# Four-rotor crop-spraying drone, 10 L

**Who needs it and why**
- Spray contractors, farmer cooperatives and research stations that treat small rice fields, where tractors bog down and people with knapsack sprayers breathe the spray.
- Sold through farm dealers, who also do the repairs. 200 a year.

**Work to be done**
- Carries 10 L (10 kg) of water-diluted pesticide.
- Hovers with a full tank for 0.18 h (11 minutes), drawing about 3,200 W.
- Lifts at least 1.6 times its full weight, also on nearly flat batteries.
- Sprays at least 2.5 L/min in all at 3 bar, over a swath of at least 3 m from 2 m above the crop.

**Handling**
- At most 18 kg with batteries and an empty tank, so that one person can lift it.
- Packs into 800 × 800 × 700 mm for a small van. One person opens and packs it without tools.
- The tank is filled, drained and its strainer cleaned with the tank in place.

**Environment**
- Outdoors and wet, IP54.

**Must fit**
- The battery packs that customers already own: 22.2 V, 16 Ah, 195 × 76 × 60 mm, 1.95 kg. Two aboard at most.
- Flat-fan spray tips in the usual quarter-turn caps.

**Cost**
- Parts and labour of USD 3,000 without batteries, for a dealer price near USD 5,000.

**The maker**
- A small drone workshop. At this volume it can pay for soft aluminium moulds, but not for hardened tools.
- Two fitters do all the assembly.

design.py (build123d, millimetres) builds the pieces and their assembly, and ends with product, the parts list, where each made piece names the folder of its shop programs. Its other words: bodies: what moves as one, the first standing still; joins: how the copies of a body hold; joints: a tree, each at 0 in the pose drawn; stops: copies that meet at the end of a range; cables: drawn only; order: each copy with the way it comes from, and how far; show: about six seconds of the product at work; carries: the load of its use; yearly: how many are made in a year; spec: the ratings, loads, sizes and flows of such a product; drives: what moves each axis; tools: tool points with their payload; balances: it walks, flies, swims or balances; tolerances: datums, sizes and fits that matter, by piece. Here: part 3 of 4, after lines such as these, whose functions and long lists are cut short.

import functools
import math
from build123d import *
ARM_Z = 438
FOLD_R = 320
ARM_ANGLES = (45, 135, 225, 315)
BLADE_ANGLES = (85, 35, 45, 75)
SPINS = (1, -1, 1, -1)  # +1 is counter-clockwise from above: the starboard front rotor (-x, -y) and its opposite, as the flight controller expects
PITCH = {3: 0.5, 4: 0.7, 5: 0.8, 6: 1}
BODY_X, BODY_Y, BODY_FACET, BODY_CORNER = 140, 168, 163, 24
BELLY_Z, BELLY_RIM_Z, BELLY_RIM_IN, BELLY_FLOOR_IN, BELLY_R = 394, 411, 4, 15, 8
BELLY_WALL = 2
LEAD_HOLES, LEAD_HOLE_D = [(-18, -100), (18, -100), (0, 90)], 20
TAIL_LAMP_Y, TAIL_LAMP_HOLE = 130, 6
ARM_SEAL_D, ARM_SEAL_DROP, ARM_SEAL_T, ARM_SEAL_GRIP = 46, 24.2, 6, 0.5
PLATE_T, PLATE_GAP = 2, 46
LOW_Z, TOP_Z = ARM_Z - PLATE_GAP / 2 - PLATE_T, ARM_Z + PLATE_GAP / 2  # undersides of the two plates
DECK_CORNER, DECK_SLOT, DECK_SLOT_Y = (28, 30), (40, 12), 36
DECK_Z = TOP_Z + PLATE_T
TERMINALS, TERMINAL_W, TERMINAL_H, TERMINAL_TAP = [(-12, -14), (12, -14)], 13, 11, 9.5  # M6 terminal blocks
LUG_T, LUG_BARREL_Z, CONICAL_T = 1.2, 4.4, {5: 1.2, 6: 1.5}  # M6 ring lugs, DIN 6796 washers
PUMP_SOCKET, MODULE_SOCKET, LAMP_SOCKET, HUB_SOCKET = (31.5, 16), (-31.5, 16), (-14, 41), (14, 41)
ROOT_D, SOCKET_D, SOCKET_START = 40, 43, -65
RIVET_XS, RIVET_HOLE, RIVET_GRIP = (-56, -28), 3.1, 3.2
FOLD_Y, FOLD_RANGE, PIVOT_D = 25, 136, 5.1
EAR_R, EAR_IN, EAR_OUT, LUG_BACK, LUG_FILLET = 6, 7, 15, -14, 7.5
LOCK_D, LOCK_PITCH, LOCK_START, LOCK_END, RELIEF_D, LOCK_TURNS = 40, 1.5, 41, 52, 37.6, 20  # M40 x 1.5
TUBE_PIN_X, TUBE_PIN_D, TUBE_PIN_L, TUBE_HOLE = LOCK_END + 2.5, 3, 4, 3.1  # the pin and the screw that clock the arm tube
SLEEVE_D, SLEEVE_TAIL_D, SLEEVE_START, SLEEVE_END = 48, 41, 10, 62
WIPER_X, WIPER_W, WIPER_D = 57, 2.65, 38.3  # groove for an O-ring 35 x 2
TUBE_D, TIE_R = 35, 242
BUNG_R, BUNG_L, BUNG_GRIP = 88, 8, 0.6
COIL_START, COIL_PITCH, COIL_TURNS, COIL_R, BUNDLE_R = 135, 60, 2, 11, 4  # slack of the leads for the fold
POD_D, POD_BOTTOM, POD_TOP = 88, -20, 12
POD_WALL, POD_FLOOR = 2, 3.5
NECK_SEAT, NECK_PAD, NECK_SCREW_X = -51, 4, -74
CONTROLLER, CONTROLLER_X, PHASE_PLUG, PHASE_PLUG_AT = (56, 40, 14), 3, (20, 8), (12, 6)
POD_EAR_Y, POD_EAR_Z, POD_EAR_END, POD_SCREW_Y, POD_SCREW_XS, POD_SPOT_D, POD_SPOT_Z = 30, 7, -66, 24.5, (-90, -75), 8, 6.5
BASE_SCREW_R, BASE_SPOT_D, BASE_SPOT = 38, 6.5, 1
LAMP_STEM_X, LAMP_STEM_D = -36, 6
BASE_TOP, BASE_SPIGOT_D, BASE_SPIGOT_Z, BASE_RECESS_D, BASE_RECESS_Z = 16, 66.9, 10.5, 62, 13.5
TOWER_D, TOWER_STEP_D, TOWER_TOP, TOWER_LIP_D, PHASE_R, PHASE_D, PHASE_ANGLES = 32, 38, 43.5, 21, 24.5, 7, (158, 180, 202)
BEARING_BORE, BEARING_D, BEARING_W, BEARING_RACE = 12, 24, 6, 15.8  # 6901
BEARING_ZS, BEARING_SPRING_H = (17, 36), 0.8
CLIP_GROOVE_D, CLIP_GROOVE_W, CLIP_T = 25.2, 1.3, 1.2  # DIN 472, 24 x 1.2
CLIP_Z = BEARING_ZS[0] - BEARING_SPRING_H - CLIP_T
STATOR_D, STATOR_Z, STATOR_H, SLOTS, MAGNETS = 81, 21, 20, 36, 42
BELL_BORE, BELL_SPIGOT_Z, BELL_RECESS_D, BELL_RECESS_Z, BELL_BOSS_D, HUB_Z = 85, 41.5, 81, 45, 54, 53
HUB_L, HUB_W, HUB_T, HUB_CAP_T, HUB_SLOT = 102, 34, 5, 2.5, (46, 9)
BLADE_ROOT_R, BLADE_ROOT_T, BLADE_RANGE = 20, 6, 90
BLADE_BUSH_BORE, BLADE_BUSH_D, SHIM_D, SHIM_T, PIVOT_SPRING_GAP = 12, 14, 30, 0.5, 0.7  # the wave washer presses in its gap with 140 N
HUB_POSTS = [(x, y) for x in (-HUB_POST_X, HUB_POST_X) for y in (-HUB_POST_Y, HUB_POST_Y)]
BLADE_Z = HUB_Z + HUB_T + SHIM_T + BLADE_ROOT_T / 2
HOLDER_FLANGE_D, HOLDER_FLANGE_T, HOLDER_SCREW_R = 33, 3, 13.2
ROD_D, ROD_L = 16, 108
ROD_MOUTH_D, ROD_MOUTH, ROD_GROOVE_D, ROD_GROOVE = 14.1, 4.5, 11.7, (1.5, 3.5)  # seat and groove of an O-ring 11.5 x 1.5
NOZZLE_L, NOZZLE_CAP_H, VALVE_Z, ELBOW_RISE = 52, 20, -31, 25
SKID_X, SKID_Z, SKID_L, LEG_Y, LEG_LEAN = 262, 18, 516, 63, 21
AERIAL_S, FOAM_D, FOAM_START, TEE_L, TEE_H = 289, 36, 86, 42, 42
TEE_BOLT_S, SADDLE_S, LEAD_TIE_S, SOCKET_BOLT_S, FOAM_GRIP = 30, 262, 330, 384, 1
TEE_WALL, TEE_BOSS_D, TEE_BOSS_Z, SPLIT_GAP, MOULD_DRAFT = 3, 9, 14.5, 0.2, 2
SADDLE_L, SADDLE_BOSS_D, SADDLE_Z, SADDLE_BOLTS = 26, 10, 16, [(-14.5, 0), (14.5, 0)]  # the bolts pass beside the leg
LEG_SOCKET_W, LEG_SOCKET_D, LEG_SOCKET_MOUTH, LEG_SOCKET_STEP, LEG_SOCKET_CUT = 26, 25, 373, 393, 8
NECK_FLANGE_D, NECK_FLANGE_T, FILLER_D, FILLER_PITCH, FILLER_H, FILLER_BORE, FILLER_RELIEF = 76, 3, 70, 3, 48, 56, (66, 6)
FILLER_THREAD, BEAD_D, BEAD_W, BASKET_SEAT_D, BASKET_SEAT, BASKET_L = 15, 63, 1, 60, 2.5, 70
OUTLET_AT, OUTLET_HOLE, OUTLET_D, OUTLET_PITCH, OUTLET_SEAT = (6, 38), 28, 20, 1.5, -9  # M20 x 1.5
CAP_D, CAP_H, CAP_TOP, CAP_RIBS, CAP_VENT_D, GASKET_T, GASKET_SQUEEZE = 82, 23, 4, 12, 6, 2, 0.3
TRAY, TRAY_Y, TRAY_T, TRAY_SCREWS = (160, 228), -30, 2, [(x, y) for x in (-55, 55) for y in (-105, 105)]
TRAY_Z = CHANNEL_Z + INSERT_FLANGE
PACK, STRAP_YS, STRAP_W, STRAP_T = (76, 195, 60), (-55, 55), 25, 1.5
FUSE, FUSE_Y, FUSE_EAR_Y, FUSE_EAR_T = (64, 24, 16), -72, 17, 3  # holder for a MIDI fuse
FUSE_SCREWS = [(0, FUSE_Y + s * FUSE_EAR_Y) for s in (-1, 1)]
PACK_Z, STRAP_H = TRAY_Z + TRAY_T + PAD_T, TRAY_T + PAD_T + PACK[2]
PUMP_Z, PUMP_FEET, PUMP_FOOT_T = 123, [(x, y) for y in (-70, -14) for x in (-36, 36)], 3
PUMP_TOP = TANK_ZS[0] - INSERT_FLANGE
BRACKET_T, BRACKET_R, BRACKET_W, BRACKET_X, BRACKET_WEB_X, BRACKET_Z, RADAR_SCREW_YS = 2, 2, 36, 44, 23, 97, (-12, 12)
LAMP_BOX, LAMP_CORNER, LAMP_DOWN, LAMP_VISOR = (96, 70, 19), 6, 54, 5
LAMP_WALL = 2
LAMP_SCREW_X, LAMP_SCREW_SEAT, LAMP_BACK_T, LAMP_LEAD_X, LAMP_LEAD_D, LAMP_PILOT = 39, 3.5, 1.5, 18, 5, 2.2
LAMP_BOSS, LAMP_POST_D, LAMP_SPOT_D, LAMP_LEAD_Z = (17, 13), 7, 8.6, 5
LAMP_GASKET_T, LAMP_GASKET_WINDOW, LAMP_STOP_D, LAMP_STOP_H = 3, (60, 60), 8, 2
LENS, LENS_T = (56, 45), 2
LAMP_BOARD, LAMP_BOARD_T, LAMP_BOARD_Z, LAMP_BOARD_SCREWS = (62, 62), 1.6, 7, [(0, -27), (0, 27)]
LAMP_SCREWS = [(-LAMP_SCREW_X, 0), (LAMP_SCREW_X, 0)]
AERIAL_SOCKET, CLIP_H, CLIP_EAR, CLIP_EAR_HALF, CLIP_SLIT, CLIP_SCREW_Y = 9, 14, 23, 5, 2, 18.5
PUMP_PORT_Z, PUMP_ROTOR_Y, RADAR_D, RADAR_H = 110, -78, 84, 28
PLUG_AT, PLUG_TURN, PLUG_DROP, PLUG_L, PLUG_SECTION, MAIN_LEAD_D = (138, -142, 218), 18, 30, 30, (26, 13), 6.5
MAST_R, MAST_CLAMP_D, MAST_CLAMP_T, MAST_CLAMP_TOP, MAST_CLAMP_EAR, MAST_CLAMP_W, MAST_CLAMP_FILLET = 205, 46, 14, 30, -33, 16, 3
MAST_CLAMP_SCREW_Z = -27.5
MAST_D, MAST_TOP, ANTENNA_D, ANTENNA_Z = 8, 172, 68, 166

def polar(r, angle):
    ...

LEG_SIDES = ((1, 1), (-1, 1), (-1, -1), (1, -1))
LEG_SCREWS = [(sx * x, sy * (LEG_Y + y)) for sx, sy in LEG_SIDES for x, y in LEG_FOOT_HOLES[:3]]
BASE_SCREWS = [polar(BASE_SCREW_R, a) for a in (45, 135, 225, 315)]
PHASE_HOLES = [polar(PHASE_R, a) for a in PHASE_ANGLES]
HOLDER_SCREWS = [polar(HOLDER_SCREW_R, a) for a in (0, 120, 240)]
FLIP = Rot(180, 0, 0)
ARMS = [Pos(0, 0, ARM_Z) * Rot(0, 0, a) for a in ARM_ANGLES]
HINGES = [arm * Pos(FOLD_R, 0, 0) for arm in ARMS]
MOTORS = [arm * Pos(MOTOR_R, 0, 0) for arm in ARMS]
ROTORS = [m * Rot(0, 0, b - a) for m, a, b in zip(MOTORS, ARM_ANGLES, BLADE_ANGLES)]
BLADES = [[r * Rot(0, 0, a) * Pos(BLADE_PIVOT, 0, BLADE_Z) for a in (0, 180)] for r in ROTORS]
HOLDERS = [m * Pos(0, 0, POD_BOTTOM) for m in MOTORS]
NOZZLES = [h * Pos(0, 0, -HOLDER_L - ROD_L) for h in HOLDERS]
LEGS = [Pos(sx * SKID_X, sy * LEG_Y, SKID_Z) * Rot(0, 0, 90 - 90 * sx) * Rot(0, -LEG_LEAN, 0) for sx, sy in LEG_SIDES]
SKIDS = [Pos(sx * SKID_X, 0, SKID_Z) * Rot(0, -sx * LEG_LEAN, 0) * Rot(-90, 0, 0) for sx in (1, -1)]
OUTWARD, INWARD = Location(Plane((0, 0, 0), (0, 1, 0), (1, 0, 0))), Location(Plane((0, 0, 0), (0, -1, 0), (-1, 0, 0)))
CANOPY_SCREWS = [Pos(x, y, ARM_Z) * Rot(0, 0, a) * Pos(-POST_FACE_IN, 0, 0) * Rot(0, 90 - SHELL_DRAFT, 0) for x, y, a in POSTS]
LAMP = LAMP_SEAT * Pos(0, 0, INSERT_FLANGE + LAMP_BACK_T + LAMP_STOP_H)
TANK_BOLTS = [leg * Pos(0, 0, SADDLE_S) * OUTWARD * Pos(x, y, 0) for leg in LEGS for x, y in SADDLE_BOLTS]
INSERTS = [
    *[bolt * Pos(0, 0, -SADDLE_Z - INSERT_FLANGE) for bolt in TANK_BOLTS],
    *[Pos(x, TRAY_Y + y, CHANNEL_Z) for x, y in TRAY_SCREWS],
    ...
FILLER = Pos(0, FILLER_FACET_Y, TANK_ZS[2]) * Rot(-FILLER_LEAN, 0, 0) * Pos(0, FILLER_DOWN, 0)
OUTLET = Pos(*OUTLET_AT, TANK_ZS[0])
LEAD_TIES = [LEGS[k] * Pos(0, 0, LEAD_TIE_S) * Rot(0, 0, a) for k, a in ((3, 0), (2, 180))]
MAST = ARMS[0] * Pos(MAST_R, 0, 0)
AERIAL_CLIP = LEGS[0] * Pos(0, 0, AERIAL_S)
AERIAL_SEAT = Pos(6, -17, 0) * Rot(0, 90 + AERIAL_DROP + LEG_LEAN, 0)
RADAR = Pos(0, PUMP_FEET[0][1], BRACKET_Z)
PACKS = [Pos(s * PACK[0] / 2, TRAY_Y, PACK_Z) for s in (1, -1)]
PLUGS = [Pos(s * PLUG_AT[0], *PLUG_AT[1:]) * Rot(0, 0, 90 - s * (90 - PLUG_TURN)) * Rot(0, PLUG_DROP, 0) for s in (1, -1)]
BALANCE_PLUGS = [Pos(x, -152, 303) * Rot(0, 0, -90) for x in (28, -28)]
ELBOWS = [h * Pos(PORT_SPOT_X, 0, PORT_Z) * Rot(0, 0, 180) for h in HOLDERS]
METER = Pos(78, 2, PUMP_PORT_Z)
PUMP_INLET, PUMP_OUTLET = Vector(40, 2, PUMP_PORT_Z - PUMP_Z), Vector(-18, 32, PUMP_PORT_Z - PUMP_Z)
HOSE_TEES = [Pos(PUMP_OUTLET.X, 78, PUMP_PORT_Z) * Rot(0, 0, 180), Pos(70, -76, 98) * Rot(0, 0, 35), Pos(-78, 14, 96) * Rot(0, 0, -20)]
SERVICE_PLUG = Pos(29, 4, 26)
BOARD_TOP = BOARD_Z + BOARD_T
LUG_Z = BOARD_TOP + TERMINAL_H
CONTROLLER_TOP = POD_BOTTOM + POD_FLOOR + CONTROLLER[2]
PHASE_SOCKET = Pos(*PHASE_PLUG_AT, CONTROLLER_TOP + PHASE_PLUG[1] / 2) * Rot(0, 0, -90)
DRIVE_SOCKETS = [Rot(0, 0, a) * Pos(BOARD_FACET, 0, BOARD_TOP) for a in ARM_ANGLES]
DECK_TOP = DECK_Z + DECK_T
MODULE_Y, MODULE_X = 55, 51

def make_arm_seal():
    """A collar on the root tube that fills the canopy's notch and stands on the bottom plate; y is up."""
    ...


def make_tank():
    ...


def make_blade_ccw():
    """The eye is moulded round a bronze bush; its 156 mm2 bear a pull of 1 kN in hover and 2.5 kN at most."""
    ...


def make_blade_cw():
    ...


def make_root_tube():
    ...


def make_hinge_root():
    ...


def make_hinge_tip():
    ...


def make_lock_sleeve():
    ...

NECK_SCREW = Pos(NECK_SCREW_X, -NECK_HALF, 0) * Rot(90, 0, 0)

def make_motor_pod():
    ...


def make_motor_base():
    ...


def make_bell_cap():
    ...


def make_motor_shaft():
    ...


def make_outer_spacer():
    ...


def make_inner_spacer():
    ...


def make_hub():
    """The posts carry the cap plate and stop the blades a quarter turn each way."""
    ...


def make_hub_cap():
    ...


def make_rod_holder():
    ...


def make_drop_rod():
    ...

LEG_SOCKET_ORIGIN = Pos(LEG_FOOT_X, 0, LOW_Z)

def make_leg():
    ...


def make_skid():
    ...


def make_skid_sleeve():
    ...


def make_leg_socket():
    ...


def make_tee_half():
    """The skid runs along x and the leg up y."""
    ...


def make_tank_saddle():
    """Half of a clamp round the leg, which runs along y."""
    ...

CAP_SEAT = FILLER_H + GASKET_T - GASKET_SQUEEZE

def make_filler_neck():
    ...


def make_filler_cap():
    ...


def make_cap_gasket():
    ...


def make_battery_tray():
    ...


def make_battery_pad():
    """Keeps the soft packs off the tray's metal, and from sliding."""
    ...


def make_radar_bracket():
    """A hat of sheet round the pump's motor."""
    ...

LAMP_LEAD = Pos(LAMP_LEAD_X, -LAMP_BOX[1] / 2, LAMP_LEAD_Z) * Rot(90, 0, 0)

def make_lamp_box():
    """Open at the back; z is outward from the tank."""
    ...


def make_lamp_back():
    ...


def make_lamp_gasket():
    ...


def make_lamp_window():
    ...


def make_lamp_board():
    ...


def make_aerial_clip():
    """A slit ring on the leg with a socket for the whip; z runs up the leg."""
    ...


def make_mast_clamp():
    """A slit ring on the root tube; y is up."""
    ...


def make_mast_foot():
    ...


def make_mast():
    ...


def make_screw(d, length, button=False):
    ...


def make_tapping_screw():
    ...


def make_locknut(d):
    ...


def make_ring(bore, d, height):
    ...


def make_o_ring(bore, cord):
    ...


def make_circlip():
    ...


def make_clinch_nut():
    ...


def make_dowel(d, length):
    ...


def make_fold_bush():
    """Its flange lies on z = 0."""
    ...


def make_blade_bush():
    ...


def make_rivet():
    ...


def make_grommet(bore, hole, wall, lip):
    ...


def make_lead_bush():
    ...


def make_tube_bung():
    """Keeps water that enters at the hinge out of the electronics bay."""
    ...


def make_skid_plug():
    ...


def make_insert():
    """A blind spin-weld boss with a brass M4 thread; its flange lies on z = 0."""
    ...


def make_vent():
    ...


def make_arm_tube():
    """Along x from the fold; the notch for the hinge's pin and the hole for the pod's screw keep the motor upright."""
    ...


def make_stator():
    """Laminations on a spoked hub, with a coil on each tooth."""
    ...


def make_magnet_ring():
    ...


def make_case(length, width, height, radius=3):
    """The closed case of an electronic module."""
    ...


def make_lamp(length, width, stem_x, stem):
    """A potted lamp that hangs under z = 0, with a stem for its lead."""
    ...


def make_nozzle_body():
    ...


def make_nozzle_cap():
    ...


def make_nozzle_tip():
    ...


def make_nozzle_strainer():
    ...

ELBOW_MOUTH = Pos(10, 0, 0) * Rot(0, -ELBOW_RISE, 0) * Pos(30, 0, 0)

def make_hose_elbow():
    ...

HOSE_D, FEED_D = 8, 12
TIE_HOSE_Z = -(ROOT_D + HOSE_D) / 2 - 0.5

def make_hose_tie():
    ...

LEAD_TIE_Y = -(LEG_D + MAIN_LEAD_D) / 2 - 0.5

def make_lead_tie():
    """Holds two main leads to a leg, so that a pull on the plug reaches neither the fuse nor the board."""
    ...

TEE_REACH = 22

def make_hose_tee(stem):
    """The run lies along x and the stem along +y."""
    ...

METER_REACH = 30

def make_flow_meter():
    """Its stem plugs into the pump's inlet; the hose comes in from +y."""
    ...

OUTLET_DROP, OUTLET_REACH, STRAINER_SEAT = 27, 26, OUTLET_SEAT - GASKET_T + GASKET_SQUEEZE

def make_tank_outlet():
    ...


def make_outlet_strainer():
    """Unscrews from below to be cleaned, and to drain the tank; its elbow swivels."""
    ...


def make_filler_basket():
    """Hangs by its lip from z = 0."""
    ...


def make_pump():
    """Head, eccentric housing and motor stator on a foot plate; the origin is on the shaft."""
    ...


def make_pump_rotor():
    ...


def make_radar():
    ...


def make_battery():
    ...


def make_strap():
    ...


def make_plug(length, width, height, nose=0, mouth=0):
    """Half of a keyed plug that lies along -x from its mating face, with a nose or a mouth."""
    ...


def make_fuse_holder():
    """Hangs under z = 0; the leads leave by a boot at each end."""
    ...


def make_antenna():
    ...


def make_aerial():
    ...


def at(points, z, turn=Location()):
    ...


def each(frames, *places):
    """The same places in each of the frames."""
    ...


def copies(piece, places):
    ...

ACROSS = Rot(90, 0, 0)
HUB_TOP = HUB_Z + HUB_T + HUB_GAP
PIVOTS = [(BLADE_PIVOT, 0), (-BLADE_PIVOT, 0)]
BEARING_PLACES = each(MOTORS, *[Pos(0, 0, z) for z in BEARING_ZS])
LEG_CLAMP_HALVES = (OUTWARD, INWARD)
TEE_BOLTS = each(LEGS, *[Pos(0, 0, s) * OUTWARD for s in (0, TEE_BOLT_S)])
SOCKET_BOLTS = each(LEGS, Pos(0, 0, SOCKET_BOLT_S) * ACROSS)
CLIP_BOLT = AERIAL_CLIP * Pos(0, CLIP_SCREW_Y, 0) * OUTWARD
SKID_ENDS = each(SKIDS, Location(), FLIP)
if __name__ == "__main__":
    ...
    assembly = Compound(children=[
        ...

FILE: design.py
        *copies(make_grommet(15, LEAD_HOLE_D, BELLY_WALL, 2), at(LEAD_HOLES, BELLY_Z) + at(LEAD_HOLES, LOW_Z)),  # Grommet
        Pos(0, TAIL_LAMP_Y, BELLY_Z) * make_lamp(26, 20, 0, 4),  # Status lamp-1
        # arms
        *copies(make_root_tube(), each(ARMS, OUTWARD)),  # Root tube
        *copies(make_tube_bung(), each(ARMS, Pos(BUNG_R, 0, 0) * OUTWARD)),  # Tube bung
        *copies(make_arm_seal(), each(ARMS, Pos(BODY_FACET - ARM_SEAL_T, 0, 0) * OUTWARD)),  # Arm seal
        *copies(make_hose_tie(), each(ARMS, Pos(TIE_R, 0, 0))),  # Hose tie
        *copies(make_hinge_root(), HINGES),  # Hinge root
        *copies(make_rivet(), each(HINGES, *[Pos(x, 0, 0) * Rot(a, 0, 0) * Pos(0, 0, SOCKET_D / 2) for a in (90, -90) for x in RIVET_XS])),  # Root rivet
        *copies(make_screw(5, 45), each(HINGES, Pos(0, FOLD_Y, EAR_OUT))),  # Fold bolt
        *copies(make_ring(5.3, 11, CONICAL_T[5]), each(HINGES, Pos(0, FOLD_Y, -EAR_OUT) * FLIP)),  # Fold washer
        *copies(make_locknut(5), each(HINGES, Pos(0, FOLD_Y, -EAR_OUT - CONICAL_T[5]) * FLIP)),  # Fold nut
        *copies(make_fold_bush(), each(HINGES, Pos(0, FOLD_Y, EAR_IN), Pos(0, FOLD_Y, -EAR_IN) * FLIP)),  # Fold bush
        *copies(make_dowel(TUBE_PIN_D, TUBE_PIN_L), each(HINGES, Pos(TUBE_PIN_X, 0, TUBE_D / 2 - TUBE_PIN_L))),  # Tube pin
        *copies(make_hinge_tip(), HINGES),  # Hinge tip
        *copies(make_lock_sleeve(), HINGES),  # Lock sleeve
        *copies(make_o_ring(TUBE_D, 2), each(HINGES, Pos(WIPER_X + WIPER_W / 2, 0, 0) * OUTWARD)),  # Sleeve O-ring
        *copies(make_arm_tube(), HINGES),  # Arm tube
        # drives
        *copies(make_motor_pod(), MOTORS),  # Motor pod
        *copies(make_screw(4, 12), each(MOTORS, *[Pos(x, POD_SCREW_Y, POD_SPOT_Z) for x in POD_SCREW_XS])),  # Pod clamp screw, thread lock
        *copies(make_screw(3, 5, True), each(MOTORS, NECK_SCREW)),  # Pod locating screw, thread lock
        *copies(make_case(*CONTROLLER), each(MOTORS, Pos(CONTROLLER_X, 0, POD_BOTTOM + POD_FLOOR))),  # Speed controller
        *copies(make_plug(10, *PHASE_PLUG, nose=7), each(MOTORS, PHASE_SOCKET)),  # Phase socket
        *copies(make_plug(14, *PHASE_PLUG, mouth=7), each(MOTORS, PHASE_SOCKET * Rot(0, 180, 0))),  # Phase plug
        *copies(make_lamp(22, 16, 4, POD_FLOOR), each(HOLDERS, Pos(LAMP_STEM_X - 4, 0, 0))),  # Arm lamp
        *copies(make_lead_bush(), each(MOTORS, Pos(NECK_SEAT, 0, 0) * OUTWARD)),  # Lead bush
        *copies(make_motor_base(), MOTORS),  # Motor base
        *copies(make_grommet(3.7, PHASE_D, BASE_TOP - BASE_RECESS_Z, 1), each(MOTORS, *at(PHASE_HOLES, BASE_RECESS_Z))),  # Phase grommet
        *copies(make_screw(3, 35), each(MOTORS, *at(BASE_SCREWS, POD_BOTTOM + BASE_SPOT, FLIP))),  # Motor screw, thread lock
        *copies(make_stator(), MOTORS),  # Stator
        *copies(make_ring(BEARING_RACE + 0.1, BEARING_D, BEARING_W), BEARING_PLACES),  # Bearing outer ring
        *copies(make_ring(BEARING_BORE, BEARING_RACE, BEARING_W), BEARING_PLACES),  # Bearing inner ring
        *copies(make_outer_spacer(), each(MOTORS, Pos(0, 0, BEARING_ZS[0] + BEARING_W))),  # Outer spacer
        *copies(make_inner_spacer(), each(MOTORS, Pos(0, 0, BEARING_ZS[0] + BEARING_W))),  # Inner spacer
        *copies(make_ring(19, BEARING_D - 0.4, BEARING_SPRING_H), each(MOTORS, Pos(0, 0, CLIP_Z + CLIP_T))),  # Bearing spring
        *copies(make_circlip(), each(MOTORS, Pos(0, 0, CLIP_Z))),  # Circlip
        *copies(make_motor_shaft(), ROTORS),  # Motor shaft
        *copies(make_ring(5.3, 15, 1.2), each(ROTORS, Pos(0, 0, BEARING_ZS[0] - 1.2))),  # Shaft washer
        *copies(make_screw(5, 10, True), each(ROTORS, Pos(0, 0, BEARING_ZS[0] - 1.2) * FLIP)),  # Shaft screw, thread lock
        *copies(make_bell_cap(), ROTORS),  # Bell cap
        *copies(make_magnet_ring(), ROTORS),  # Magnet ring
        # propellers
        *copies(make_hub(), each(ROTORS, Pos(0, 0, HUB_Z))),  # Propeller hub
        *copies(make_hub_cap(), each(ROTORS, Pos(0, 0, HUB_TOP))),  # Hub cap
        *copies(make_screw(3, 20), each(ROTORS, *at(HUB_POSTS, HUB_TOP + HUB_CAP_T))),  # Hub screw, thread lock
        *copies(make_screw(5, 12, True), each(ROTORS, *at(PIVOTS, HUB_TOP + HUB_CAP_T))),  # Pivot screw, thread lock
        *copies(make_ring(BLADE_BUSH_BORE + 0.1, SHIM_D, SHIM_T), each(ROTORS, *at(PIVOTS, HUB_Z + HUB_T), *at(PIVOTS, BLADE_Z + BLADE_ROOT_T / 2))),  # Pivot washer
        *copies(make_ring(13, 24, PIVOT_SPRING_GAP), each(ROTORS, *at(PIVOTS, HUB_TOP - PIVOT_SPRING_GAP))),  # Pivot spring
        *copies(make_blade_bush(), [place for pair in BLADES for place in pair]),  # Blade bush
        *copies(make_blade_cw(), BLADES[1] + BLADES[3]),  # Propeller blade CW
        *copies(make_blade_ccw(), BLADES[0] + BLADES[2]),  # Propeller blade CCW
        # nozzles
        *copies(make_rod_holder(), HOLDERS),  # Rod holder
        *copies(make_screw(3, 6, True), each(HOLDERS, *at(HOLDER_SCREWS, -HOLDER_FLANGE_T, FLIP))),  # Holder screw, thread lock
        *copies(make_hose_elbow(), ELBOWS),  # Hose elbow
        *copies(make_drop_rod(), NOZZLES),  # Drop rod
        *copies(make_o_ring(11.5, 1.5), each(NOZZLES, Pos(0, 0, ROD_L - sum(ROD_GROOVE) / 2), Pos(0, 0, sum(ROD_GROOVE) / 2))),  # Rod O-ring
        *copies(make_nozzle_body(), NOZZLES),  # Nozzle body

        *copies(make_nozzle_cap(), each(NOZZLES, Pos(0, 0, -NOZZLE_L))),  # Nozzle cap
        *copies(make_nozzle_tip(), [n * Pos(0, 0, -NOZZLE_L) * Rot(0, 0, -a) for n, a in zip(NOZZLES, ARM_ANGLES)]),  # Nozzle tip
        *copies(make_nozzle_strainer(), each(NOZZLES, Pos(0, 0, -NOZZLE_L))),  # Nozzle strainer
        # landing gear
        *copies(make_leg_socket(), [Pos(0, sy * LEG_Y, 0) * Rot(0, 0, 90 - 90 * sx) * LEG_SOCKET_ORIGIN for sx, sy in LEG_SIDES]),  # Leg socket
        *copies(make_screw(4, 10, True), at(LEG_SCREWS, LOW_Z + PLATE_T)),  # Socket screw, thread lock
        *copies(make_leg(), LEGS),  # Leg
        *copies(make_screw(3, 30), each(SOCKET_BOLTS, Pos(0, 0, LEG_SOCKET_D / 2))),  # Leg bolt
        *copies(make_locknut(3), each(SOCKET_BOLTS, FLIP * Pos(0, 0, LEG_SOCKET_D / 2))),  # Leg nut
        *copies(make_tee_half(), each(LEGS, *LEG_CLAMP_HALVES)),  # Tee half
        *copies(make_screw(3, 35), each(TEE_BOLTS, Pos(0, 0, TEE_BOSS_Z))),  # Tee bolt
        *copies(make_locknut(3), each(TEE_BOLTS, FLIP * Pos(0, 0, TEE_BOSS_Z))),  # Tee nut
        *copies(make_skid(), SKIDS),  # Skid
        *copies(make_skid_sleeve(), each(SKID_ENDS, Pos(0, 0, FOAM_START))),  # Skid sleeve
        *copies(make_skid_plug(), each(SKID_ENDS, Pos(0, 0, SKID_L / 2))),  # Skid plug
        # tank
        Location() * make_tank(),  # Tank-1
        *copies(make_insert(), INSERTS),  # Tank boss M4
        *copies(make_tank_saddle(), each(LEGS, *[Pos(0, 0, SADDLE_S) * half for half in LEG_CLAMP_HALVES])),  # Tank saddle
        *copies(make_ring(4.3, 9, 0.8), each(TANK_BOLTS, Pos(0, 0, SADDLE_Z))),  # Tank washer
        *copies(make_screw(4, 40), each(TANK_BOLTS, Pos(0, 0, SADDLE_Z + 0.8))),  # Tank bolt, nylon patch
        FILLER * make_filler_neck(),  # Filler neck-1
        FILLER * Pos(0, 0, FILLER_H - BASKET_SEAT) * make_filler_basket(),  # Filler basket-1
        FILLER * make_filler_cap(),  # Filler cap-1
        FILLER * Pos(0, 0, CAP_SEAT - GASKET_T) * make_cap_gasket(),  # Cap gasket-1
        FILLER * Pos(0, 0, CAP_SEAT + CAP_TOP) * make_vent(),  # Cap vent-1
        OUTLET * make_tank_outlet(),  # Tank outlet-1
        OUTLET * Pos(0, 0, STRAINER_SEAT) * make_ring(OUTLET_D, 27, GASKET_T),  # Outlet gasket-1
        OUTLET * make_outlet_strainer(),  # Outlet strainer-1
        Pos(0, 0, PUMP_Z) * make_pump(),  # Pump-1
        Pos(0, PUMP_ROTOR_Y, PUMP_Z) * ACROSS * make_pump_rotor(),  # Pump rotor-1
        *copies(make_screw(4, 12), at(PUMP_FEET[:2], PUMP_TOP - PUMP_FOOT_T - BRACKET_T, FLIP) + at(PUMP_FEET[2:], PUMP_TOP - PUMP_FOOT_T, FLIP)),  # Pump screw, nylon patch
        RADAR * make_radar_bracket(),  # Radar bracket-1
        *copies(make_clinch_nut(), each([RADAR], *[Pos(0, y, BRACKET_T) for y in RADAR_SCREW_YS])),  # Radar nut
        RADAR * make_radar(),  # Radar-1
        *copies(make_screw(3, 12), each([RADAR], *[Pos(0, y, -7) * FLIP for y in RADAR_SCREW_YS])),  # Radar screw, nylon patch
        METER * make_flow_meter(),  # Flow meter-1
        HOSE_TEES[0] * make_hose_tee(FEED_D),  # Feed tee-1
        *copies(make_hose_tee(HOSE_D), HOSE_TEES[1:]),  # Branch tee
        LAMP * make_lamp_box(),  # Lamp box-1
        LAMP * Pos(0, 0, -LAMP_STOP_H - LAMP_BACK_T) * make_lamp_back(),  # Lamp back-1
        LAMP * Pos(0, 0, -LAMP_STOP_H) * make_lamp_gasket(),  # Lamp gasket-1
        LAMP * LAMP_LEAD * Pos(0, 0, -LAMP_WALL) * make_grommet(3.1, LAMP_LEAD_D, LAMP_WALL, 1),  # Lamp grommet-1
        LAMP * Pos(0, 0, LAMP_BOX[2] - LAMP_WALL - LENS_T) * make_lamp_window(),  # Lamp window-1
        LAMP * Pos(0, 0, LAMP_BOARD_Z) * make_lamp_board(),  # Lamp board-1
        *copies(make_tapping_screw(), each([LAMP], *at(LAMP_BOARD_SCREWS, LAMP_BOARD_Z, FLIP))),  # Lamp board screw
        *copies(make_screw(4, 12), each([LAMP], *at(LAMP_SCREWS, LAMP_SCREW_SEAT))),  # Lamp screw, nylon patch
        # batteries
        Pos(0, TRAY_Y, TRAY_Z) * make_battery_tray(),  # Battery tray-1
        *copies(make_screw(4, 10, True), each([Pos(0, TRAY_Y, 0)], *at(TRAY_SCREWS, TRAY_Z + TRAY_T))),  # Tray screw, nylon patch
        Pos(0, TRAY_Y, TRAY_Z + TRAY_T) * make_battery_pad(),  # Battery pad-1
        *copies(make_battery(), PACKS),  # Battery
        *copies(make_strap(), [Pos(0, TRAY_Y + y, TRAY_Z + STRAP_H / 2) for y in STRAP_YS]),  # Battery strap
        *copies(make_plug(PLUG_L, *PLUG_SECTION, nose=12), each(PLUGS, ACROSS)),  # Battery plug
        *copies(make_plug(PLUG_L, *PLUG_SECTION, mouth=12), each(PLUGS, ACROSS * Rot(0, 180, 0))),  # Harness plug
        *copies(make_plug(9, 22, 9), BALANCE_PLUGS),  # Balance plug
        *copies(make_lead_tie(), LEAD_TIES),  # Lead tie
        Pos(0, FUSE_Y, BELLY_Z) * make_fuse_holder(),  # Main fuse-1
        *copies(make_screw(3, 12), at(FUSE_SCREWS, BELLY_Z - FUSE_EAR_T, FLIP)),  # Fuse screw
        *copies(make_ring(3.2, 7, 0.5), at(FUSE_SCREWS, BELLY_Z + BELLY_WALL)),  # Fuse washer
        *copies(make_locknut(3), at(FUSE_SCREWS, BELLY_Z + BELLY_WALL + 0.5)),  # Fuse nut
        SERVICE_PLUG * Rot(0, 90, 0) * make_plug(20, 16, 12),  # Service plug-1
        # aerials
        MAST * OUTWARD * make_mast_clamp(),  # Mast clamp-1
        MAST * OUTWARD * Pos(MAST_CLAMP_W / 2, MAST_CLAMP_SCREW_Z, 0) * OUTWARD * make_screw(3, 16),  # Mast screw, thread lock-1
        MAST * Pos(0, 0, MAST_CLAMP_TOP) * make_mast_foot(),  # Mast foot-1
        MAST * make_mast(),  # Mast-1
        MAST * Pos(0, 0, ANTENNA_Z) * make_antenna(),  # Satellite antenna-1
        AERIAL_CLIP * make_aerial_clip(),  # Aerial clip-1
        CLIP_BOLT * Pos(0, 0, CLIP_EAR_HALF) * make_screw(3, 16),  # Clip bolt-1
        CLIP_BOLT * FLIP * Pos(0, 0, CLIP_EAR_HALF) * make_locknut(3),  # Clip nut-1
        AERIAL_CLIP * AERIAL_SEAT * make_aerial(),  # Whip aerial-1
    ])


# ---- The product

X, Y, Z = Vector(1, 0, 0), Vector(0, 1, 0), Vector(0, 0, 1)
ALUMINIUM, BLACK, ORANGE = "aluminium 6061-T6", "#17191c anodised", "#d9772b anodised"
BLACK_PLASTIC, RED, PALE, YELLOW = "#1b1c1f plastic", "#d3142c plastic", "#e3d9b8 plastic", "#f0b21c plastic"


def spot(frame, x=0, y=0, z=0):
    return [round(v, 2) for v in (frame * Pos(x, y, z)).position]


def way(frame, v=Z):
    return [round(c, 4) for c in (frame * Pos(v)).position - frame.position]


def of(name, k, count=1):
    """The copies of a piece that belong to arm or leg k."""
    return [f"{name}-{k * count + n + 1}" for n in range(count)]


def one(name, k):
    return f"{name}-{k + 1}"


def thread(male, d, start, end, pitch=None):
    return {"male": male, "d": d, "pitch": pitch or PITCH[d], "from": list(start), "to": list(end)}


def made(name, material, finish, **more):
    return {name: {"folder": name.lower().replace(" ", "_"), "material": material, "finish": finish, **more}}


def standard(kind, *names, finish="stainless steel"):
    return {name: {"bought": kind, "finish": finish} for name in names}


def unit(name, kind, material, finish, grams, **more):
    return {name: {"bought": kind, "material": material, "finish": finish, "grams": grams, **more}}


def blade_name(k, j):
    return f"Propeller blade {'CCW' if SPINS[k] > 0 else 'CW'}-{k // 2 * 2 + j + 1}"


def put(names, way_in=Z, travel=40):
    return {"put": [names] if isinstance(names, str) else list(names), "from": list(way_in), "travel": travel}


def laid(names, how):
    return {"put": [names] if isinstance(names, str) else list(names), "in_place": how}


def group(name, steps, way_in, travel):
    return [{"group": name, "steps": steps}, put("@" + name, way_in, travel)]


def cable(d, finish, *runs):
    """Each run is a body, a frame and points in it; a point may end with its direction, or else follows its neighbours."""
    marks = [(body, Vector(spot(frame, *p[:3])), Vector(way(frame, Vector(p[3]))) if len(p) > 3 else None) for body, frame, *points in runs for p in points]
    steps = [(b[1] - a[1]).normalized() for a, b in zip(marks, marks[1:])]
    ways = [(given or before + after).normalized() for (_, _, given), before, after in zip(marks, steps[:1] + steps, steps + steps[-1:])]
    return {"d": d, "finish": finish, "through": [[body, [round(v, 1) for v in p], [round(v, 3) for v in w]] for (body, p, _), w in zip(marks, ways)]}


WORLD = Location()
RED_WIRE, BLACK_WIRE, BRAID, HOSE = "#c81e1e rubber", "black rubber", "#15161a plastic", "#f1edc4 plastic"
ESC_Z = POD_BOTTOM + POD_FLOOR + 8


def coil(angle):
    """The loose turns in a root tube that give a lead its slack for the fold."""
    places = [polar(COIL_R, angle + 90 * n) for n in range(4 * COIL_TURNS + 1)]
    return [(COIL_START + n * COIL_PITCH / 4, y, z, (COIL_PITCH / 2 / math.pi, -z, y)) for n, (y, z) in enumerate(places)]


def arm_cables(k):
    arm, sx, sy = f"arm {k + 1}", *LEG_SIDES[k]
    cables = []
    for angle, d, finish in ((-30, 4.5, RED_WIRE), (210, 4.5, BLACK_WIRE), (90, 3, BLACK_WIRE)):
        y, z = polar(BUNDLE_R, angle)
        if d > 3:
            start = ("frame", DRIVE_SOCKETS[k], (18, y, 4.1, X))
        else:
            start = ("frame", WORLD, (sx * 10, sy * 25, DECK_TOP + 9, sy * Y), (sx * 11, sy * DECK_SLOT_Y, DECK_Z - 1, -Z), (sx * 32, sy * 42, ARM_Z + 9))
        cables.append(cable(d, finish, start, ("frame", ARMS[k], (BUNG_R + BUNG_L, y, z, X), *coil(angle), (FOLD_R - 35, y, z, X)),
                            (arm, HINGES[k], (65, y, z, X)), (arm, MOTORS[k], (NECK_SEAT - 10, y, z, X), (CONTROLLER_X - CONTROLLER[0] / 2, 1.5 * y, CONTROLLER_TOP - 3, X))))
    # a braided sleeve guards the three leads across the fold
    cables.append(cable(13.5, BRAID, ("frame", ARMS[k], (FOLD_R - 35, 0, 0, X)), (arm, HINGES[k], (65, 0, 0, X))))
    # the phase leads lie in a half turn, long enough to plug them in with the motor lifted off
    for n, ((x, y), angle) in enumerate(zip(PHASE_HOLES, PHASE_ANGLES)):
        r, z = 31 - 5 * n, PHASE_SOCKET.position.Z
        sweep = [(*polar(r, a), z + 1, (*polar(1, a + 90), 0)) for a in (angle + 40, 265) if n < 2 or a == 265]
        cables.append(cable(3.5, BLACK_WIRE, (arm, MOTORS[k], (x, y, STATOR_Z, -Z), (x, y, BASE_RECESS_Z, -Z), *sweep), (arm, MOTORS[k] * PHASE_SOCKET, (14, 6 - 6 * n, 0, -X))))
    cables.append(cable(1.5, BLACK_WIRE, (arm, MOTORS[k], (-25, 0, ESC_Z - 2, -X), (LAMP_STEM_X, 0, POD_BOTTOM + POD_FLOOR, -Z))))
    return cables


def nozzle_hose(k, tee, side, *points):
    mouth = ELBOWS[k] * ELBOW_MOUTH
    return cable(HOSE_D, HOSE, ("frame", HOSE_TEES[tee], (side * (TEE_REACH - 8), 0, 0, side * X), (side * (TEE_REACH + 4), 0, 0, side * X)), ("frame", WORLD, *points),
                 ("frame", ARMS[k], (198, 0, -62), (TIE_R, 0, TIE_HOSE_Z, X)), (f"arm {k + 1}", ARMS[k], (400, 0, -58, X), (560, 0, -39, X)), (f"arm {k + 1}", mouth, (4, 0, 0, -X), (-12, 0, 0, -X)))


def pack_cables(n, s):
    """The leads of one pack to its plug, its balance lead, and from the mating plug one pole to the board and the other to the main fuse."""
    front, top, x = TRAY_Y - PACK[1] / 2, PACK_Z + PACK[2], TERMINALS[1 - n][0]
    leads = [cable(MAIN_LEAD_D, finish, ("frame", WORLD, (s * (66 - dx), front, top - 14, -Y), (s * (78 - dx), -166, 322), (s * (84 - dx), -183, 280), (s * (94 - dx), -172, 250 - dx)), ("frame", PLUGS[n], (-PLUG_L, 0, dz, X)))
             for finish, dx, dz in ((RED_WIRE, 0, 6), (BLACK_WIRE, 8, -6))]
    grommet, tie = LEAD_HOLES[1 - n], MAIN_LEAD_D / 2 + 0.25
    # plus is the upper pole of both plugs: on the right it goes to the board, on the left to the fuse
    plus = ("frame", PLUGS[n], (PLUG_L, 0, 6, X)), ("frame", WORLD, (s * 186, -108, 224, (-s, 1.5, 3)))
    minus = ("frame", PLUGS[n], (PLUG_L, 0, -6, X)), ("frame", WORLD, (s * 193, -102, 216, (-s, 1.5, 3)))
    main = cable(MAIN_LEAD_D, (RED_WIRE, BLACK_WIRE)[n], *(plus, minus)[n], ("frame", WORLD, ((160, -94, 278), (-161, -88, 278))[n]), ("frame", LEAD_TIES[n], (-s * tie, LEAD_TIE_Y, 0, Z)),
                 ("frame", WORLD, (s * 96, -94, 366), (s * 40, -100, 372, -s * X), (*grommet, BELLY_Z, Z), (*grommet, LOW_Z + 4, Z), (s * 15, -74, LUG_Z + LUG_BARREL_Z, Y), (x, TERMINALS[0][1] - 12, LUG_Z + LUG_BARREL_Z, Y)))
    link = cable(MAIN_LEAD_D, (BLACK_WIRE, RED_WIRE)[n], *(minus, plus)[n], ("frame", WORLD, ((168, -92, 280), (-167, -96, 280))[n]), ("frame", LEAD_TIES[n], (s * tie, LEAD_TIE_Y, 0, Z)),
                 ("frame", WORLD, (s * 112, -81, 366), (s * 72, -76, 383), (s * FUSE[0] / 2, FUSE_Y, BELLY_Z - FUSE[2] / 2, -s * X)))
    return [*leads, main, link, cable(4, BLACK_WIRE, ("frame", WORLD, (s * 27, front, 305, -Y)), ("frame", BALANCE_PLUGS[n], (-9, 0, 0, X)))]


def rear_grommet(n, z):
    """One of six places round the antenna's lead."""
    x, y = polar(5, 60 * n)
    return x, LEAD_HOLES[2][1] + y, z, Z


def loom(d, n, start, *end):
    """A lead from under the tank, up its right side and through the two rear grommets."""
    x, y = rear_grommet(n, 0)[:2]
    return cable(d, BLACK_WIRE, *start, ("frame", WORLD, (128, 4 * n, 185), (163, 4 * n, 240), (140, 4 * n, 310), (90, 30 + 4 * n, 366), (22 + x, y - 12, 372), rear_grommet(n, BELLY_Z), rear_grommet(n, LOW_Z + 6), *end))


def over_deck(x):
    """From the rear window of the top plate onto the deck."""
    return (x, 88, DECK_Z), (x * 1.4, 72, DECK_TOP + 15)


# Supply rails
#   44.4 V (50.4 V full), 72 A in hover and 210 A peak: two 6S 16 Ah packs, QS8-S plugs (150 A, 300 A peak), 8 AWG silicone leads. Plus of the right pack
#     and minus of the left go to the 250 A terminals of the power board; their other poles meet in the 150 A main fuse, which bears the peak for over
#     a minute. The power module reports the voltage, and the flight controller warns at 43.2 V and lands at 42 V; the charger guards each cell
#     through the balance lead.
#   44.4 V, 18 A in hover and 52 A peak to each speed controller: XT60 on the power board, 12 AWG through root tube, hinge and arm tube.
#   44.4 V, 3 A to the pump and 0.5 A to the power module: fused XT30 outlets of the power board.
#   12 V, 0.3 A: the fused converter on the power board, for the lamp board and, through the CAN hub, the radar.
#   5 V, 2 A: the power module, for flight controller, receiver, antenna, flow meter and status lamp.
# Drives and sensors
#   Each rotor: three phase leads and an MR60 plug to its speed controller (sensorless, no brake), which takes PWM from the flight controller and feeds the arm lamp.
#     With a full tank it hovers at 2800 rpm and 65 N; full throttle gives 4000 rpm and 135 N at 44.4 V, and 120 N at 42 V.
#   Pump: driver in its case, PWM from the flight controller, set-up through the service plug. Flow meter: pulses to the flight controller.
#   Radar: CAN, through the hub. Satellite antenna: serial, to the flight controller. Whip aerial: coax to the receiver. The motor lock is on the transmitter.
CABLES = [
    *[c for k in range(4) for c in arm_cables(k)],
    *pack_cables(0, 1), *pack_cables(1, -1),
    loom(4, 0, [("frame", WORLD, (19.5, -42, PUMP_Z, X), (60, -36, 130))], (12, 70, 445), (23, 32, 454), (*PUMP_SOCKET, BOARD_TOP + 2, -Z)),
    loom(3, 1, [("frame", METER, (0, 0, 11, Z))], *over_deck(18), (28, 25, DECK_TOP + 8, -Y)),
    loom(3, 2, [("frame", RADAR, (*polar(RADAR_D / 2, 65), -4), (30, 52, 0), (62, 48, 24))], *over_deck(24), (MODULE_X - 6, 36, DECK_TOP + 8), (MODULE_X + 2, 11, DECK_TOP + 6, -Y)),
    loom(3, 3, [("frame", LAMP, (LAMP_LEAD_X, -21, LAMP_BOARD_Z - 1.5, -Y), (LAMP_LEAD_X, 3 - LAMP_BOX[1] / 2, LAMP_LEAD_Z, -Y), (LAMP_LEAD_X, -LAMP_BOX[1] / 2 - 4, LAMP_LEAD_Z, -Y)), ("frame", WORLD, (50, -104, 134), (80, -50, 145))], (-8, 68, 448), (*LAMP_SOCKET, BOARD_TOP + 2, -Z)),
    loom(2.5, 4, [("frame", WORLD, (19.5, -36, PUMP_Z, X), (60, -28, 131))], *over_deck(-24), (-33, 25, DECK_TOP + 8, -Y)),
    cable(3, BLACK_WIRE, ("frame", MAST, (16, 0, ANTENNA_Z + 1, -Z), (7, 4, 125), (0, 6, 80, -Z), (-2, 18, 40), (-8, 30, 0), (-35, 32, -48)),
          ("frame", WORLD, (40, 112, 374), (2, 92, 384), (*LEAD_HOLES[2], BELLY_Z + 4, Z), (*LEAD_HOLES[2], LOW_Z + 6, Z), *over_deck(27), (36, 42, DECK_TOP + 8), (33, 25, DECK_TOP + 8, -Y))),
    cable(2.5, BLACK_WIRE, ("frame", AERIAL_CLIP * AERIAL_SEAT, (0, 0, 0, -Z), (0, 0, -AERIAL_SOCKET - 3, -Z)),
          ("frame", WORLD, (115, 55, 358), (64, -58, 371), (36, -92, 380), (22, -96.5, BELLY_Z, Z), (22, -96.5, LOW_Z + 2, Z), (24, -96, DECK_Z - 8), (10, -66, DECK_TOP + 6, Y))),
    cable(2.5, RED_WIRE, ("frame", WORLD, (*MODULE_SOCKET, BOARD_TOP + 2, Z), (-25, 24, 447), (-16, DECK_SLOT_Y - 3, DECK_Z - 1, Z), (-15, MODULE_Y - 11, DECK_TOP + 8, Y))),
    cable(2.5, RED_WIRE, ("frame", WORLD, (*HUB_SOCKET, BOARD_TOP + 2, Z), (16, DECK_SLOT_Y, DECK_Z, Z), (30, 34, DECK_TOP + 9), (MODULE_X - 2, 11, DECK_TOP + 6, -Y))),
    cable(3, BLACK_WIRE, ("frame", WORLD, (0, MODULE_Y - 11, DECK_TOP + 8, -Y), (0, 25, DECK_TOP + 8, -Y))),
    cable(3, BLACK_WIRE, ("frame", WORLD, (0, 11 - MODULE_Y, DECK_TOP + 7, Y), (0, -25, DECK_TOP + 7, Y))),
    cable(3, BLACK_WIRE, ("frame", WORLD, (MODULE_X - 5, 0, DECK_TOP + 6, -X), (36.5, 0, DECK_TOP + 6, -X))),
    cable(2.5, BLACK_WIRE, ("frame", WORLD, (0, TAIL_LAMP_Y, BELLY_Z + 4, Z), (4, TAIL_LAMP_Y - 10, BELLY_Z + 12, -Y), (13, 100, BELLY_Z + 9, -Y), (10, 88, BELLY_Z + 9), rear_grommet(5, LOW_Z), *over_deck(-20), (-28, 25, DECK_TOP + 8, -Y))),
    cable(3, BLACK_WIRE, ("frame", WORLD, (27, -8, PUMP_Z + 8, X), (46, -14, 112), (30, -6, 72)), ("frame", SERVICE_PLUG, (0, 0, 20, -Z))),
    # liquid: tank, strainer, flow meter, pump, feed tee, two branch tees, four nozzles
    cable(FEED_D, HOSE, ("frame", OUTLET, (0, OUTLET_REACH - 8, -OUTLET_DROP, Y), (0, OUTLET_REACH + 2, -OUTLET_DROP, Y), (36, 64, -32, X)), ("frame", METER, (0, 60, 2, -Y), (0, METER_REACH - 8, 0, -Y))),
    cable(FEED_D, HOSE, ("frame", Pos(PUMP_OUTLET + Z * PUMP_Z), (0, -9, 0, Y), (0, 0, 0, Y)), ("frame", HOSE_TEES[0], (0, TEE_REACH, 0, -Y), (0, TEE_REACH - 8, 0, -Y))),
    cable(HOSE_D, HOSE, ("frame", HOSE_TEES[0], (8 - TEE_REACH, 0, 0, -X), (-TEE_REACH, 0, 0, -X)), ("frame", WORLD, (46, 44, 92), (38, -8, 88)), ("frame", HOSE_TEES[1], (0, TEE_REACH + 8, 0, -Y), (0, TEE_REACH - 8, 0, -Y))),
    cable(HOSE_D, HOSE, ("frame", HOSE_TEES[0], (TEE_REACH - 8, 0, 0, X), (TEE_REACH, 0, 0, X)), ("frame", HOSE_TEES[2], (0, TEE_REACH + 2, 0, -Y), (0, TEE_REACH - 8, 0, -Y))),
    nozzle_hose(0, 1, 1, (135, -35, 140), (158, 15, 182), (160, 75, 202), (147, 122, 240), (131, 131, 325)),
    nozzle_hose(1, 2, -1, (-135, 45, 130), (-150, 105, 200), (-140, 132, 260), (-133, 133, 325)),
    nozzle_hose(2, 1, -1, (0, -128, 92), (-85, -138, 118), (-140, -118, 185), (-148, -122, 250), (-136, -134, 320)),
    nozzle_hose(3, 2, 1, (0, -8, 78), (95, -22, 88), (150, -30, 160), (180, -30, 240), (174, -58, 318), (150, -112, 345)),
]


# Leads and hoses are threaded as their pieces go in, and have no steps of their own
def motor_steps(k):
    """One motor, built on the bench round its base; its bell is balanced to G6.3 with putty in the cap's recess."""
    rings = list(zip(of("Bearing outer ring", k, 2), of("Bearing inner ring", k, 2)))
    bell = [{"put": of("Bell cap", k)}, put(of("Motor shaft", k), Z, 45), put(of("Magnet ring", k), -Z, 35)]
    return [{"put": of("Motor base", k)}, put(of("Phase grommet", k, 3), -Z, 10), put(rings[1], -Z), put(of("Outer spacer", k), -Z), put(of("Inner spacer", k), -Z), put(rings[0], -Z),
            put(of("Bearing spring", k), -Z, 15), put(of("Circlip", k), -Z, 15),
            put(of("Stator", k), Z, 35), *group(f"bell {k + 1}", bell, Z, 45), put(of("Shaft washer", k), -Z, 15), put(of("Shaft screw, thread lock", k), -Z, 20)]


def arm_steps(k):
    out, side = Vector(way(ARMS[k], X)), Vector(way(ARMS[k], Y))
    pod = [{"put": of("Motor pod", k)}, put(of("Lead bush", k), -out, 60), put(of("Speed controller", k)), put(of("Phase socket", k), Z, 25), put(of("Phase plug", k), -side, 10), put(of("Arm lamp", k), -Z, 15),
           *group(f"motor {k + 1}", motor_steps(k), Z, 20), put(of("Motor screw, thread lock", k, 4), -Z)]
    bushes, seals = of("Fold bush", k, 2), of("Rod O-ring", k, 2)
    tip = [{"put": of("Hinge tip", k)}, put(bushes[0], Z, 20), put(bushes[1], -Z, 20), put(of("Tube pin", k), Z, 12), put(of("Arm tube", k), out, 50)]
    sleeve = [{"put": of("Lock sleeve", k)}, put(of("Sleeve O-ring", k), out, 10)]
    # rod and nozzle are screwed in with thread sealant, which keeps the valve pointing outward
    nozzle = [{"put": [one(f"Nozzle {n}", k) for n in ("body", "cap", "tip", "strainer")]}, put(seals[1], Z, 15)]
    return [put(of("Hinge root", k), out, 60), put(of("Root rivet", k, 4)[:2], -side, 12), put(of("Root rivet", k, 4)[2:], side, 12),
            *group(f"tip {k + 1}", tip, out, 55), put(of("Fold bolt", k), Z, 50), put(of("Fold washer", k), -Z, 20), put(of("Fold nut", k), -Z, 20),
            *group(f"sleeve {k + 1}", sleeve, out, 330), *group(f"drive {k + 1}", pod, out, 60), put(of("Pod locating screw, thread lock", k), -side, 12), put(of("Pod clamp screw, thread lock", k, 2), Z, 20),
            {"put": of("Drive plug", k), "path": [list(out * 8), [0, 0, 20], list(out * -20), [0, 0, 40]]},
            put(of("Rod holder", k), -Z, 20), put(of("Holder screw, thread lock", k, 3), -Z, 12), put(of("Hose elbow", k), -out, 12), put(seals[0], -Z, 15), put(of("Drop rod", k), -Z, 25),
            *group(f"nozzle {k + 1}", nozzle, -Z, 20), laid(of("Hose tie", k), "tied")]


def propeller_steps(k):
    """The two blades are paired by their moment on a knife edge, to 10 g mm, and trimmed with tape."""
    washers = of("Pivot washer", k, 4)
    blades = [step for j in (0, 1) for step in group(f"blade {k + 1}{'ab'[j]}", [{"put": [of("Blade bush", k, 2)[j]]}, put(blade_name(k, j), Z, 15)], Z, 25)]
    return [put(of("Propeller hub", k), Z, 15), put(washers[:2], Z, 15), *blades, put(washers[2:], Z, 15), put(of("Pivot spring", k, 2), Z, 15), put(of("Hub cap", k), Z, 15),
            put(of("Hub screw, thread lock", k, 4), Z, 30), put(of("Pivot screw, thread lock", k, 2), Z, 20)]


def skid_steps(n, legs):
    out = Vector(way(LEGS[legs[0]], X))
    halves = [of("Tee half", k, 2) for k in legs]
    return [put(of("Skid", n), -Z, 30), put([h[0] for h in halves], out, 25), put([h[1] for h in halves], -out, 25),
            put([b for k in legs for b in of("Tee bolt", k, 2)], out, 40), put([b for k in legs for b in of("Tee nut", k, 2)], -out, 12),
            *[put(of(name, n, 2)[j], s * Y, travel) for j, s in enumerate((1, -1)) for name, travel in (("Skid sleeve", 185), ("Skid plug", 20))]]


LAMP_OUT = Vector(way(LAMP))
LAMP_STEPS = [{"put": ["Lamp box-1"]}, put("Lamp grommet-1", way(LAMP * LAMP_LEAD), 10), put("Lamp window-1", -LAMP_OUT, 25), put("Lamp board-1", -LAMP_OUT, 20), put(of("Lamp board screw", 0, 2), -LAMP_OUT, 20)]
TANK_STEPS = [
    {"put": ["Tank-1"]},
    *[put(one("Tank boss M4", k), way(place), 20) for k, place in enumerate(INSERTS)],
    put("Filler neck-1", way(FILLER), 15), put("Tank outlet-1", -Z, 15), put(["Pump-1", "Pump rotor-1"], -Z, 30),
    *group("bracket", [{"put": ["Radar bracket-1"]}, put(of("Radar nut", 0, 2), Z, 50)], -Z, 55), put(of("Pump screw, nylon patch", 0, 4), -Z, 20),
    put("Radar-1", -Z, 15), put(of("Radar screw, nylon patch", 0, 2), -Z, 35),
    put("Lamp back-1", LAMP_OUT, 15), put("Lamp gasket-1", LAMP_OUT, 15), *group("lamp", LAMP_STEPS, LAMP_OUT, 20), put(of("Lamp screw, nylon patch", 0, 2), LAMP_OUT, 35),
    put("Battery tray-1", Z, 35), put(of("Tray screw, nylon patch", 0, 4), Z, 35), put("Battery pad-1", Z, 35),
]
BOARD_STEPS = [{"put": ["Power board-1"]}, put(of("Main terminal", 0, 2), Z, 15), put(of("Drive socket", 0, 4), Z, 15)]
BELLY_STEPS = [{"put": ["Belly tray-1"]}, put(of("Grommet", 0, 3), -Z, 10), put("Status lamp-1", -Z, 12),
               put("Main fuse-1", -Z, 12), put(of("Fuse screw", 0, 2), -Z, 20), put(of("Fuse washer", 0, 2), Z, 20), put(of("Fuse nut", 0, 2), Z, 20)]
ORDER = [
    {"put": ["Bottom plate-1"]}, put(of("Grommet", 1, 3), -Z, 10),
    put(of("Leg socket", 0, 4), -Z, 20), put(of("Socket screw, thread lock", 0, 12), Z, 15),
    put(of("Canopy post", 0, 6), Z, 20), put(of("Post screw, thread lock", 0, 6), -Z, 15),
    put(of("Belly standoff", 0, 4), -Z, 15), put(of("Belly screw, nylon patch", 0, 4), Z, 15),
    put(of("Board standoff", 0, 4), Z, 15), put(of("Board screw, thread lock", 0, 4), -Z, 15), *group("board", BOARD_STEPS, Z, 50), put(of("Board screw, thread lock", 1, 4), Z, 15),
    put(of("Arm clamp", 0, 4), Z, 50), *group("top", [{"put": ["Top plate-1"]}, put(of("Deck nut", 0, 4), -Z, 10)], Z, 20),
    # the bolts locate the clamps, and are tightened once the tubes are in
    put(of("Post screw, thread lock", 1, 6), Z, 15), put(of("Clamp bolt", 0, 16), Z, 65), *[put(of("Root tube", k), way(ARMS[k], X), 100) for k in range(4)],
    put(of("Locating screw, thread lock", 0, 8), Z, 15), put(of("Clamp nut", 0, 12), -Z, 15),
    *[put(one(name, k), way(ARMS[k], X), travel) for k in range(4) for name, travel in (("Tube bung", 225), ("Arm seal", 160))],
    {"put": ["Mast clamp-1"], "from": way(MAST, X), "travel": 115}, put("Mast screw, thread lock-1", way(MAST, Y), 25),
    put("Rim seal-1", -Z, 70),
    *group("belly", BELLY_STEPS, -Z, 60),
    put(of("Belly washer", 0, 4), -Z, 10), put(of("Belly screw, nylon patch", 1, 4), -Z, 15),
    # the main leads come up through the grommets with their lugs first
    put(of("Main lug", 0, 2), Z, 10), put(of("Terminal washer", 0, 2), Z, 30), put(of("Terminal screw", 0, 2), Z, 35),
    *[step for k in range(4) for step in (put(of("Leg", k), way(LEGS[k], -Z), 40), put(of("Leg bolt", k), way(SOCKET_BOLTS[k]), 35), put(of("Leg nut", k), way(SOCKET_BOLTS[k], -Z), 12))],
    put("Aerial clip-1", way(LEGS[0], -Z), 310), put("Clip bolt-1", way(CLIP_BOLT), 20), put("Clip nut-1", way(CLIP_BOLT, -Z), 12),
    *skid_steps(0, (0, 3)), *skid_steps(1, (1, 2)),
    *[put(of("Tank saddle", k, 2)[1], way(LEGS[k], -X), 20) for k in range(4)],
    *group("tank", TANK_STEPS, -Z, 330),
    *[put(names, way(LEGS[k], X), 55) for k in range(4) for names in (of("Tank saddle", k, 2)[0], of("Tank washer", k, 2), of("Tank bolt, nylon patch", k, 2))],
    *group("strainer", [{"put": ["Outlet strainer-1"]}, put("Outlet gasket-1", Z, 50)], -Z, 50), put("Filler basket-1", way(FILLER), 80),
    *group("cap", [{"put": ["Filler cap-1"]}, put("Cap gasket-1", way(FILLER, -Z), 30), put("Cap vent-1", way(FILLER), 12)], way(FILLER), 25),
    put("Whip aerial-1", way(AERIAL_CLIP * AERIAL_SEAT), 20),
    *[step for k in range(4) for step in arm_steps(k)],
    put("Flow meter-1", X, 15), put(["Feed tee-1", *of("Branch tee", 0, 2), "Service plug-1"], -Z, 15),
    put("Deck-1", Z, 20), put(of("Deck screw, thread lock", 0, 4), Z, 15), put(["Flight controller-1", "Power module-1", "Receiver-1", "CAN hub-1"], Z, 20),
    put("Canopy-1", Z, 110), *[put(one(name, k), way(place), 15) for k, place in enumerate(CANOPY_SCREWS) for name in ("Canopy washer", "Canopy screw, nylon patch")],
    put("Mast foot-1", Z, 15), put("Mast-1", Z, 25), put("Satellite antenna-1", Z, 20),
    *[{"put": [one("Battery", n)], "path": [[0, 0, 5], [0, -260, 0]]} for n in (0, 1)], laid(of("Battery strap", 0, 2), "tied"),
    put(of("Balance plug", 0, 2), -Y, 20), *[put([one("Harness plug", n), one("Battery plug", n)], -Y, 30) for n in (0, 1)], laid(of("Lead tie", 0, 2), "tied"),
    *[step for k in range(4) for step in propeller_steps(k)],
]

BODIES, JOINTS, STOPS, JOINS = {"frame": []}, [], [], []

STOWED = {f"rotor {k + 1}": (ARM_ANGLES[k] + 90 - BLADE_ANGLES[k]) % 360 for k in range(4)}  # each hub across its arm
BLADES_BACK = {f"blade {k + 1}{j}": s * BLADE_RANGE for k in range(4) for j, s in (("a", 1), ("b", -1))}
UNLOCKED = {f"lock {k + 1}": 360 * LOCK_TURNS for k in range(4)}
for k in range(4):
    n = k + 1
    BODIES[f"arm {n}"] = [c for name, count in (
        ("Hinge tip", 1), ("Arm tube", 1), ("Motor pod", 1), ("Pod clamp screw, thread lock", 2), ("Speed controller", 1), ("Arm lamp", 1), ("Motor base", 1), ("Motor screw, thread lock", 4),
        ("Lead bush", 1), ("Phase grommet", 3), ("Stator", 1), ("Bearing outer ring", 2), ("Outer spacer", 1), ("Circlip", 1), ("Rod holder", 1), ("Holder screw, thread lock", 3), ("Hose elbow", 1), ("Drop rod", 1),
        ("Fold bush", 2), ("Tube pin", 1), ("Pod locating screw, thread lock", 1), ("Phase socket", 1), ("Phase plug", 1), ("Bearing spring", 1), ("Rod O-ring", 2),
        ("Nozzle body", 1), ("Nozzle cap", 1), ("Nozzle tip", 1), ("Nozzle strainer", 1)) for c in of(name, k, count)]
    BODIES[f"sleeve {n}"] = of("Lock sleeve", k) + of("Sleeve O-ring", k)
    BODIES[f"propeller {n}"] = [c for name, count in (
        ("Motor shaft", 1), ("Bearing inner ring", 2), ("Inner spacer", 1), ("Shaft washer", 1), ("Shaft screw, thread lock", 1), ("Bell cap", 1), ("Magnet ring", 1),
        ("Propeller hub", 1), ("Hub cap", 1), ("Hub screw, thread lock", 4), ("Pivot screw, thread lock", 2), ("Pivot washer", 4), ("Pivot spring", 2)) for c in of(name, k, count)]
    JOINTS += [
        # the sleeve locks the open arm; the nut is drawn up on its spring washer until the ears hold the bushes' flanges with 3 N m, which keeps a folded arm stowed
        {"name": f"fold {n}", "type": "hinge", "on": "frame", "moves": f"arm {n}", "at": spot(HINGES[k], 0, FOLD_Y), "axis": list(Z), "range": [0, FOLD_RANGE],
         "after": {**STOWED, **BLADES_BACK, f"lock {n}": 360 * LOCK_TURNS}, "holds_by": [of("Fold bush", k, 2)[0], one("Hinge root", k)]},
        {"name": f"lock {n}", "type": "screw", "on": f"arm {n}", "moves": f"sleeve {n}", "at": spot(HINGES[k]), "axis": way(HINGES[k], X), "pitch": LOCK_PITCH, "range": [0, 360 * math.ceil((LOCK_END - SLEEVE_START) / LOCK_PITCH + 0.5)],
         "comes_out": True, "holds_by": [one("Sleeve O-ring", k), one("Arm tube", k)]},
        {"name": f"rotor {n}", "type": "hinge", "on": f"arm {n}", "moves": f"propeller {n}", "at": spot(MOTORS[k], 0, 0, STATOR_Z), "axis": list(Z)},
    ]
    STOPS += [{"joint": f"fold {n}", "at": 0, "between": [one("Hinge tip", k), one("Hinge root", k)]},
              {"joint": f"fold {n}", "at": FOLD_RANGE, "between": [one("Motor pod", k), one("Hinge root", n % 4)]}]
    for j, letter in enumerate("ab"):
        bush = of("Blade bush", k, 2)[j]
        BODIES[f"blade {n}{letter}"] = [blade_name(k, j), bush]
        JOINS.append([blade_name(k, j), bush, "overmould"])
        JOINTS.append({"name": f"blade {n}{letter}", "type": "hinge", "on": f"propeller {n}", "moves": f"blade {n}{letter}", "at": spot(BLADES[k][j]), "axis": list(Z),
                       "range": [-BLADE_RANGE, BLADE_RANGE], "holds_by": [of("Pivot washer", k, 4)[2 + j], blade_name(k, j)]})  # the wave washer gives 0.2 N m of friction at rest; centrifugal force straightens the blade
        STOPS += [{"joint": f"blade {n}{letter}", "at": s * BLADE_RANGE, "between": [blade_name(k, j), one("Propeller hub", k)]} for s in (-1, 1)]
    JOINS += [[one(a, k), one(b, k), how] for a, b, how in (
        ("Hinge tip", "Arm tube", "glue"), ("Motor pod", "Arm tube", "clamp"), ("Speed controller", "Motor pod", "glue"), ("Arm lamp", "Motor pod", "glue"), ("Stator", "Motor base", "glue"),
        ("Motor shaft", "Bell cap", "press"), ("Magnet ring", "Bell cap", "glue"), ("Tube pin", "Hinge tip", "press"), ("Phase socket", "Speed controller", "glue"), ("Hose tie", "Root tube", "tie"),
        ("Hinge root", "Root tube", "glue"), ("Arm seal", "Root tube", "press"), ("Tube bung", "Root tube", "press"), ("Lead bush", "Motor pod", "press"), ("Arm clamp", "Root tube", "clamp"))]
    JOINS += [[rivet, one("Root tube", k), "stake"] for rivet in of("Root rivet", k, 4)]
    JOINS += [[one("Drive socket", k), "Power board-1", "solder"], *[[bush, one("Hinge tip", k), "press"] for bush in of("Fold bush", k, 2)]]
    JOINS += [[one(name, k), one("Skid", k // 2), "press"] for name in ("Skid sleeve", "Skid plug")]
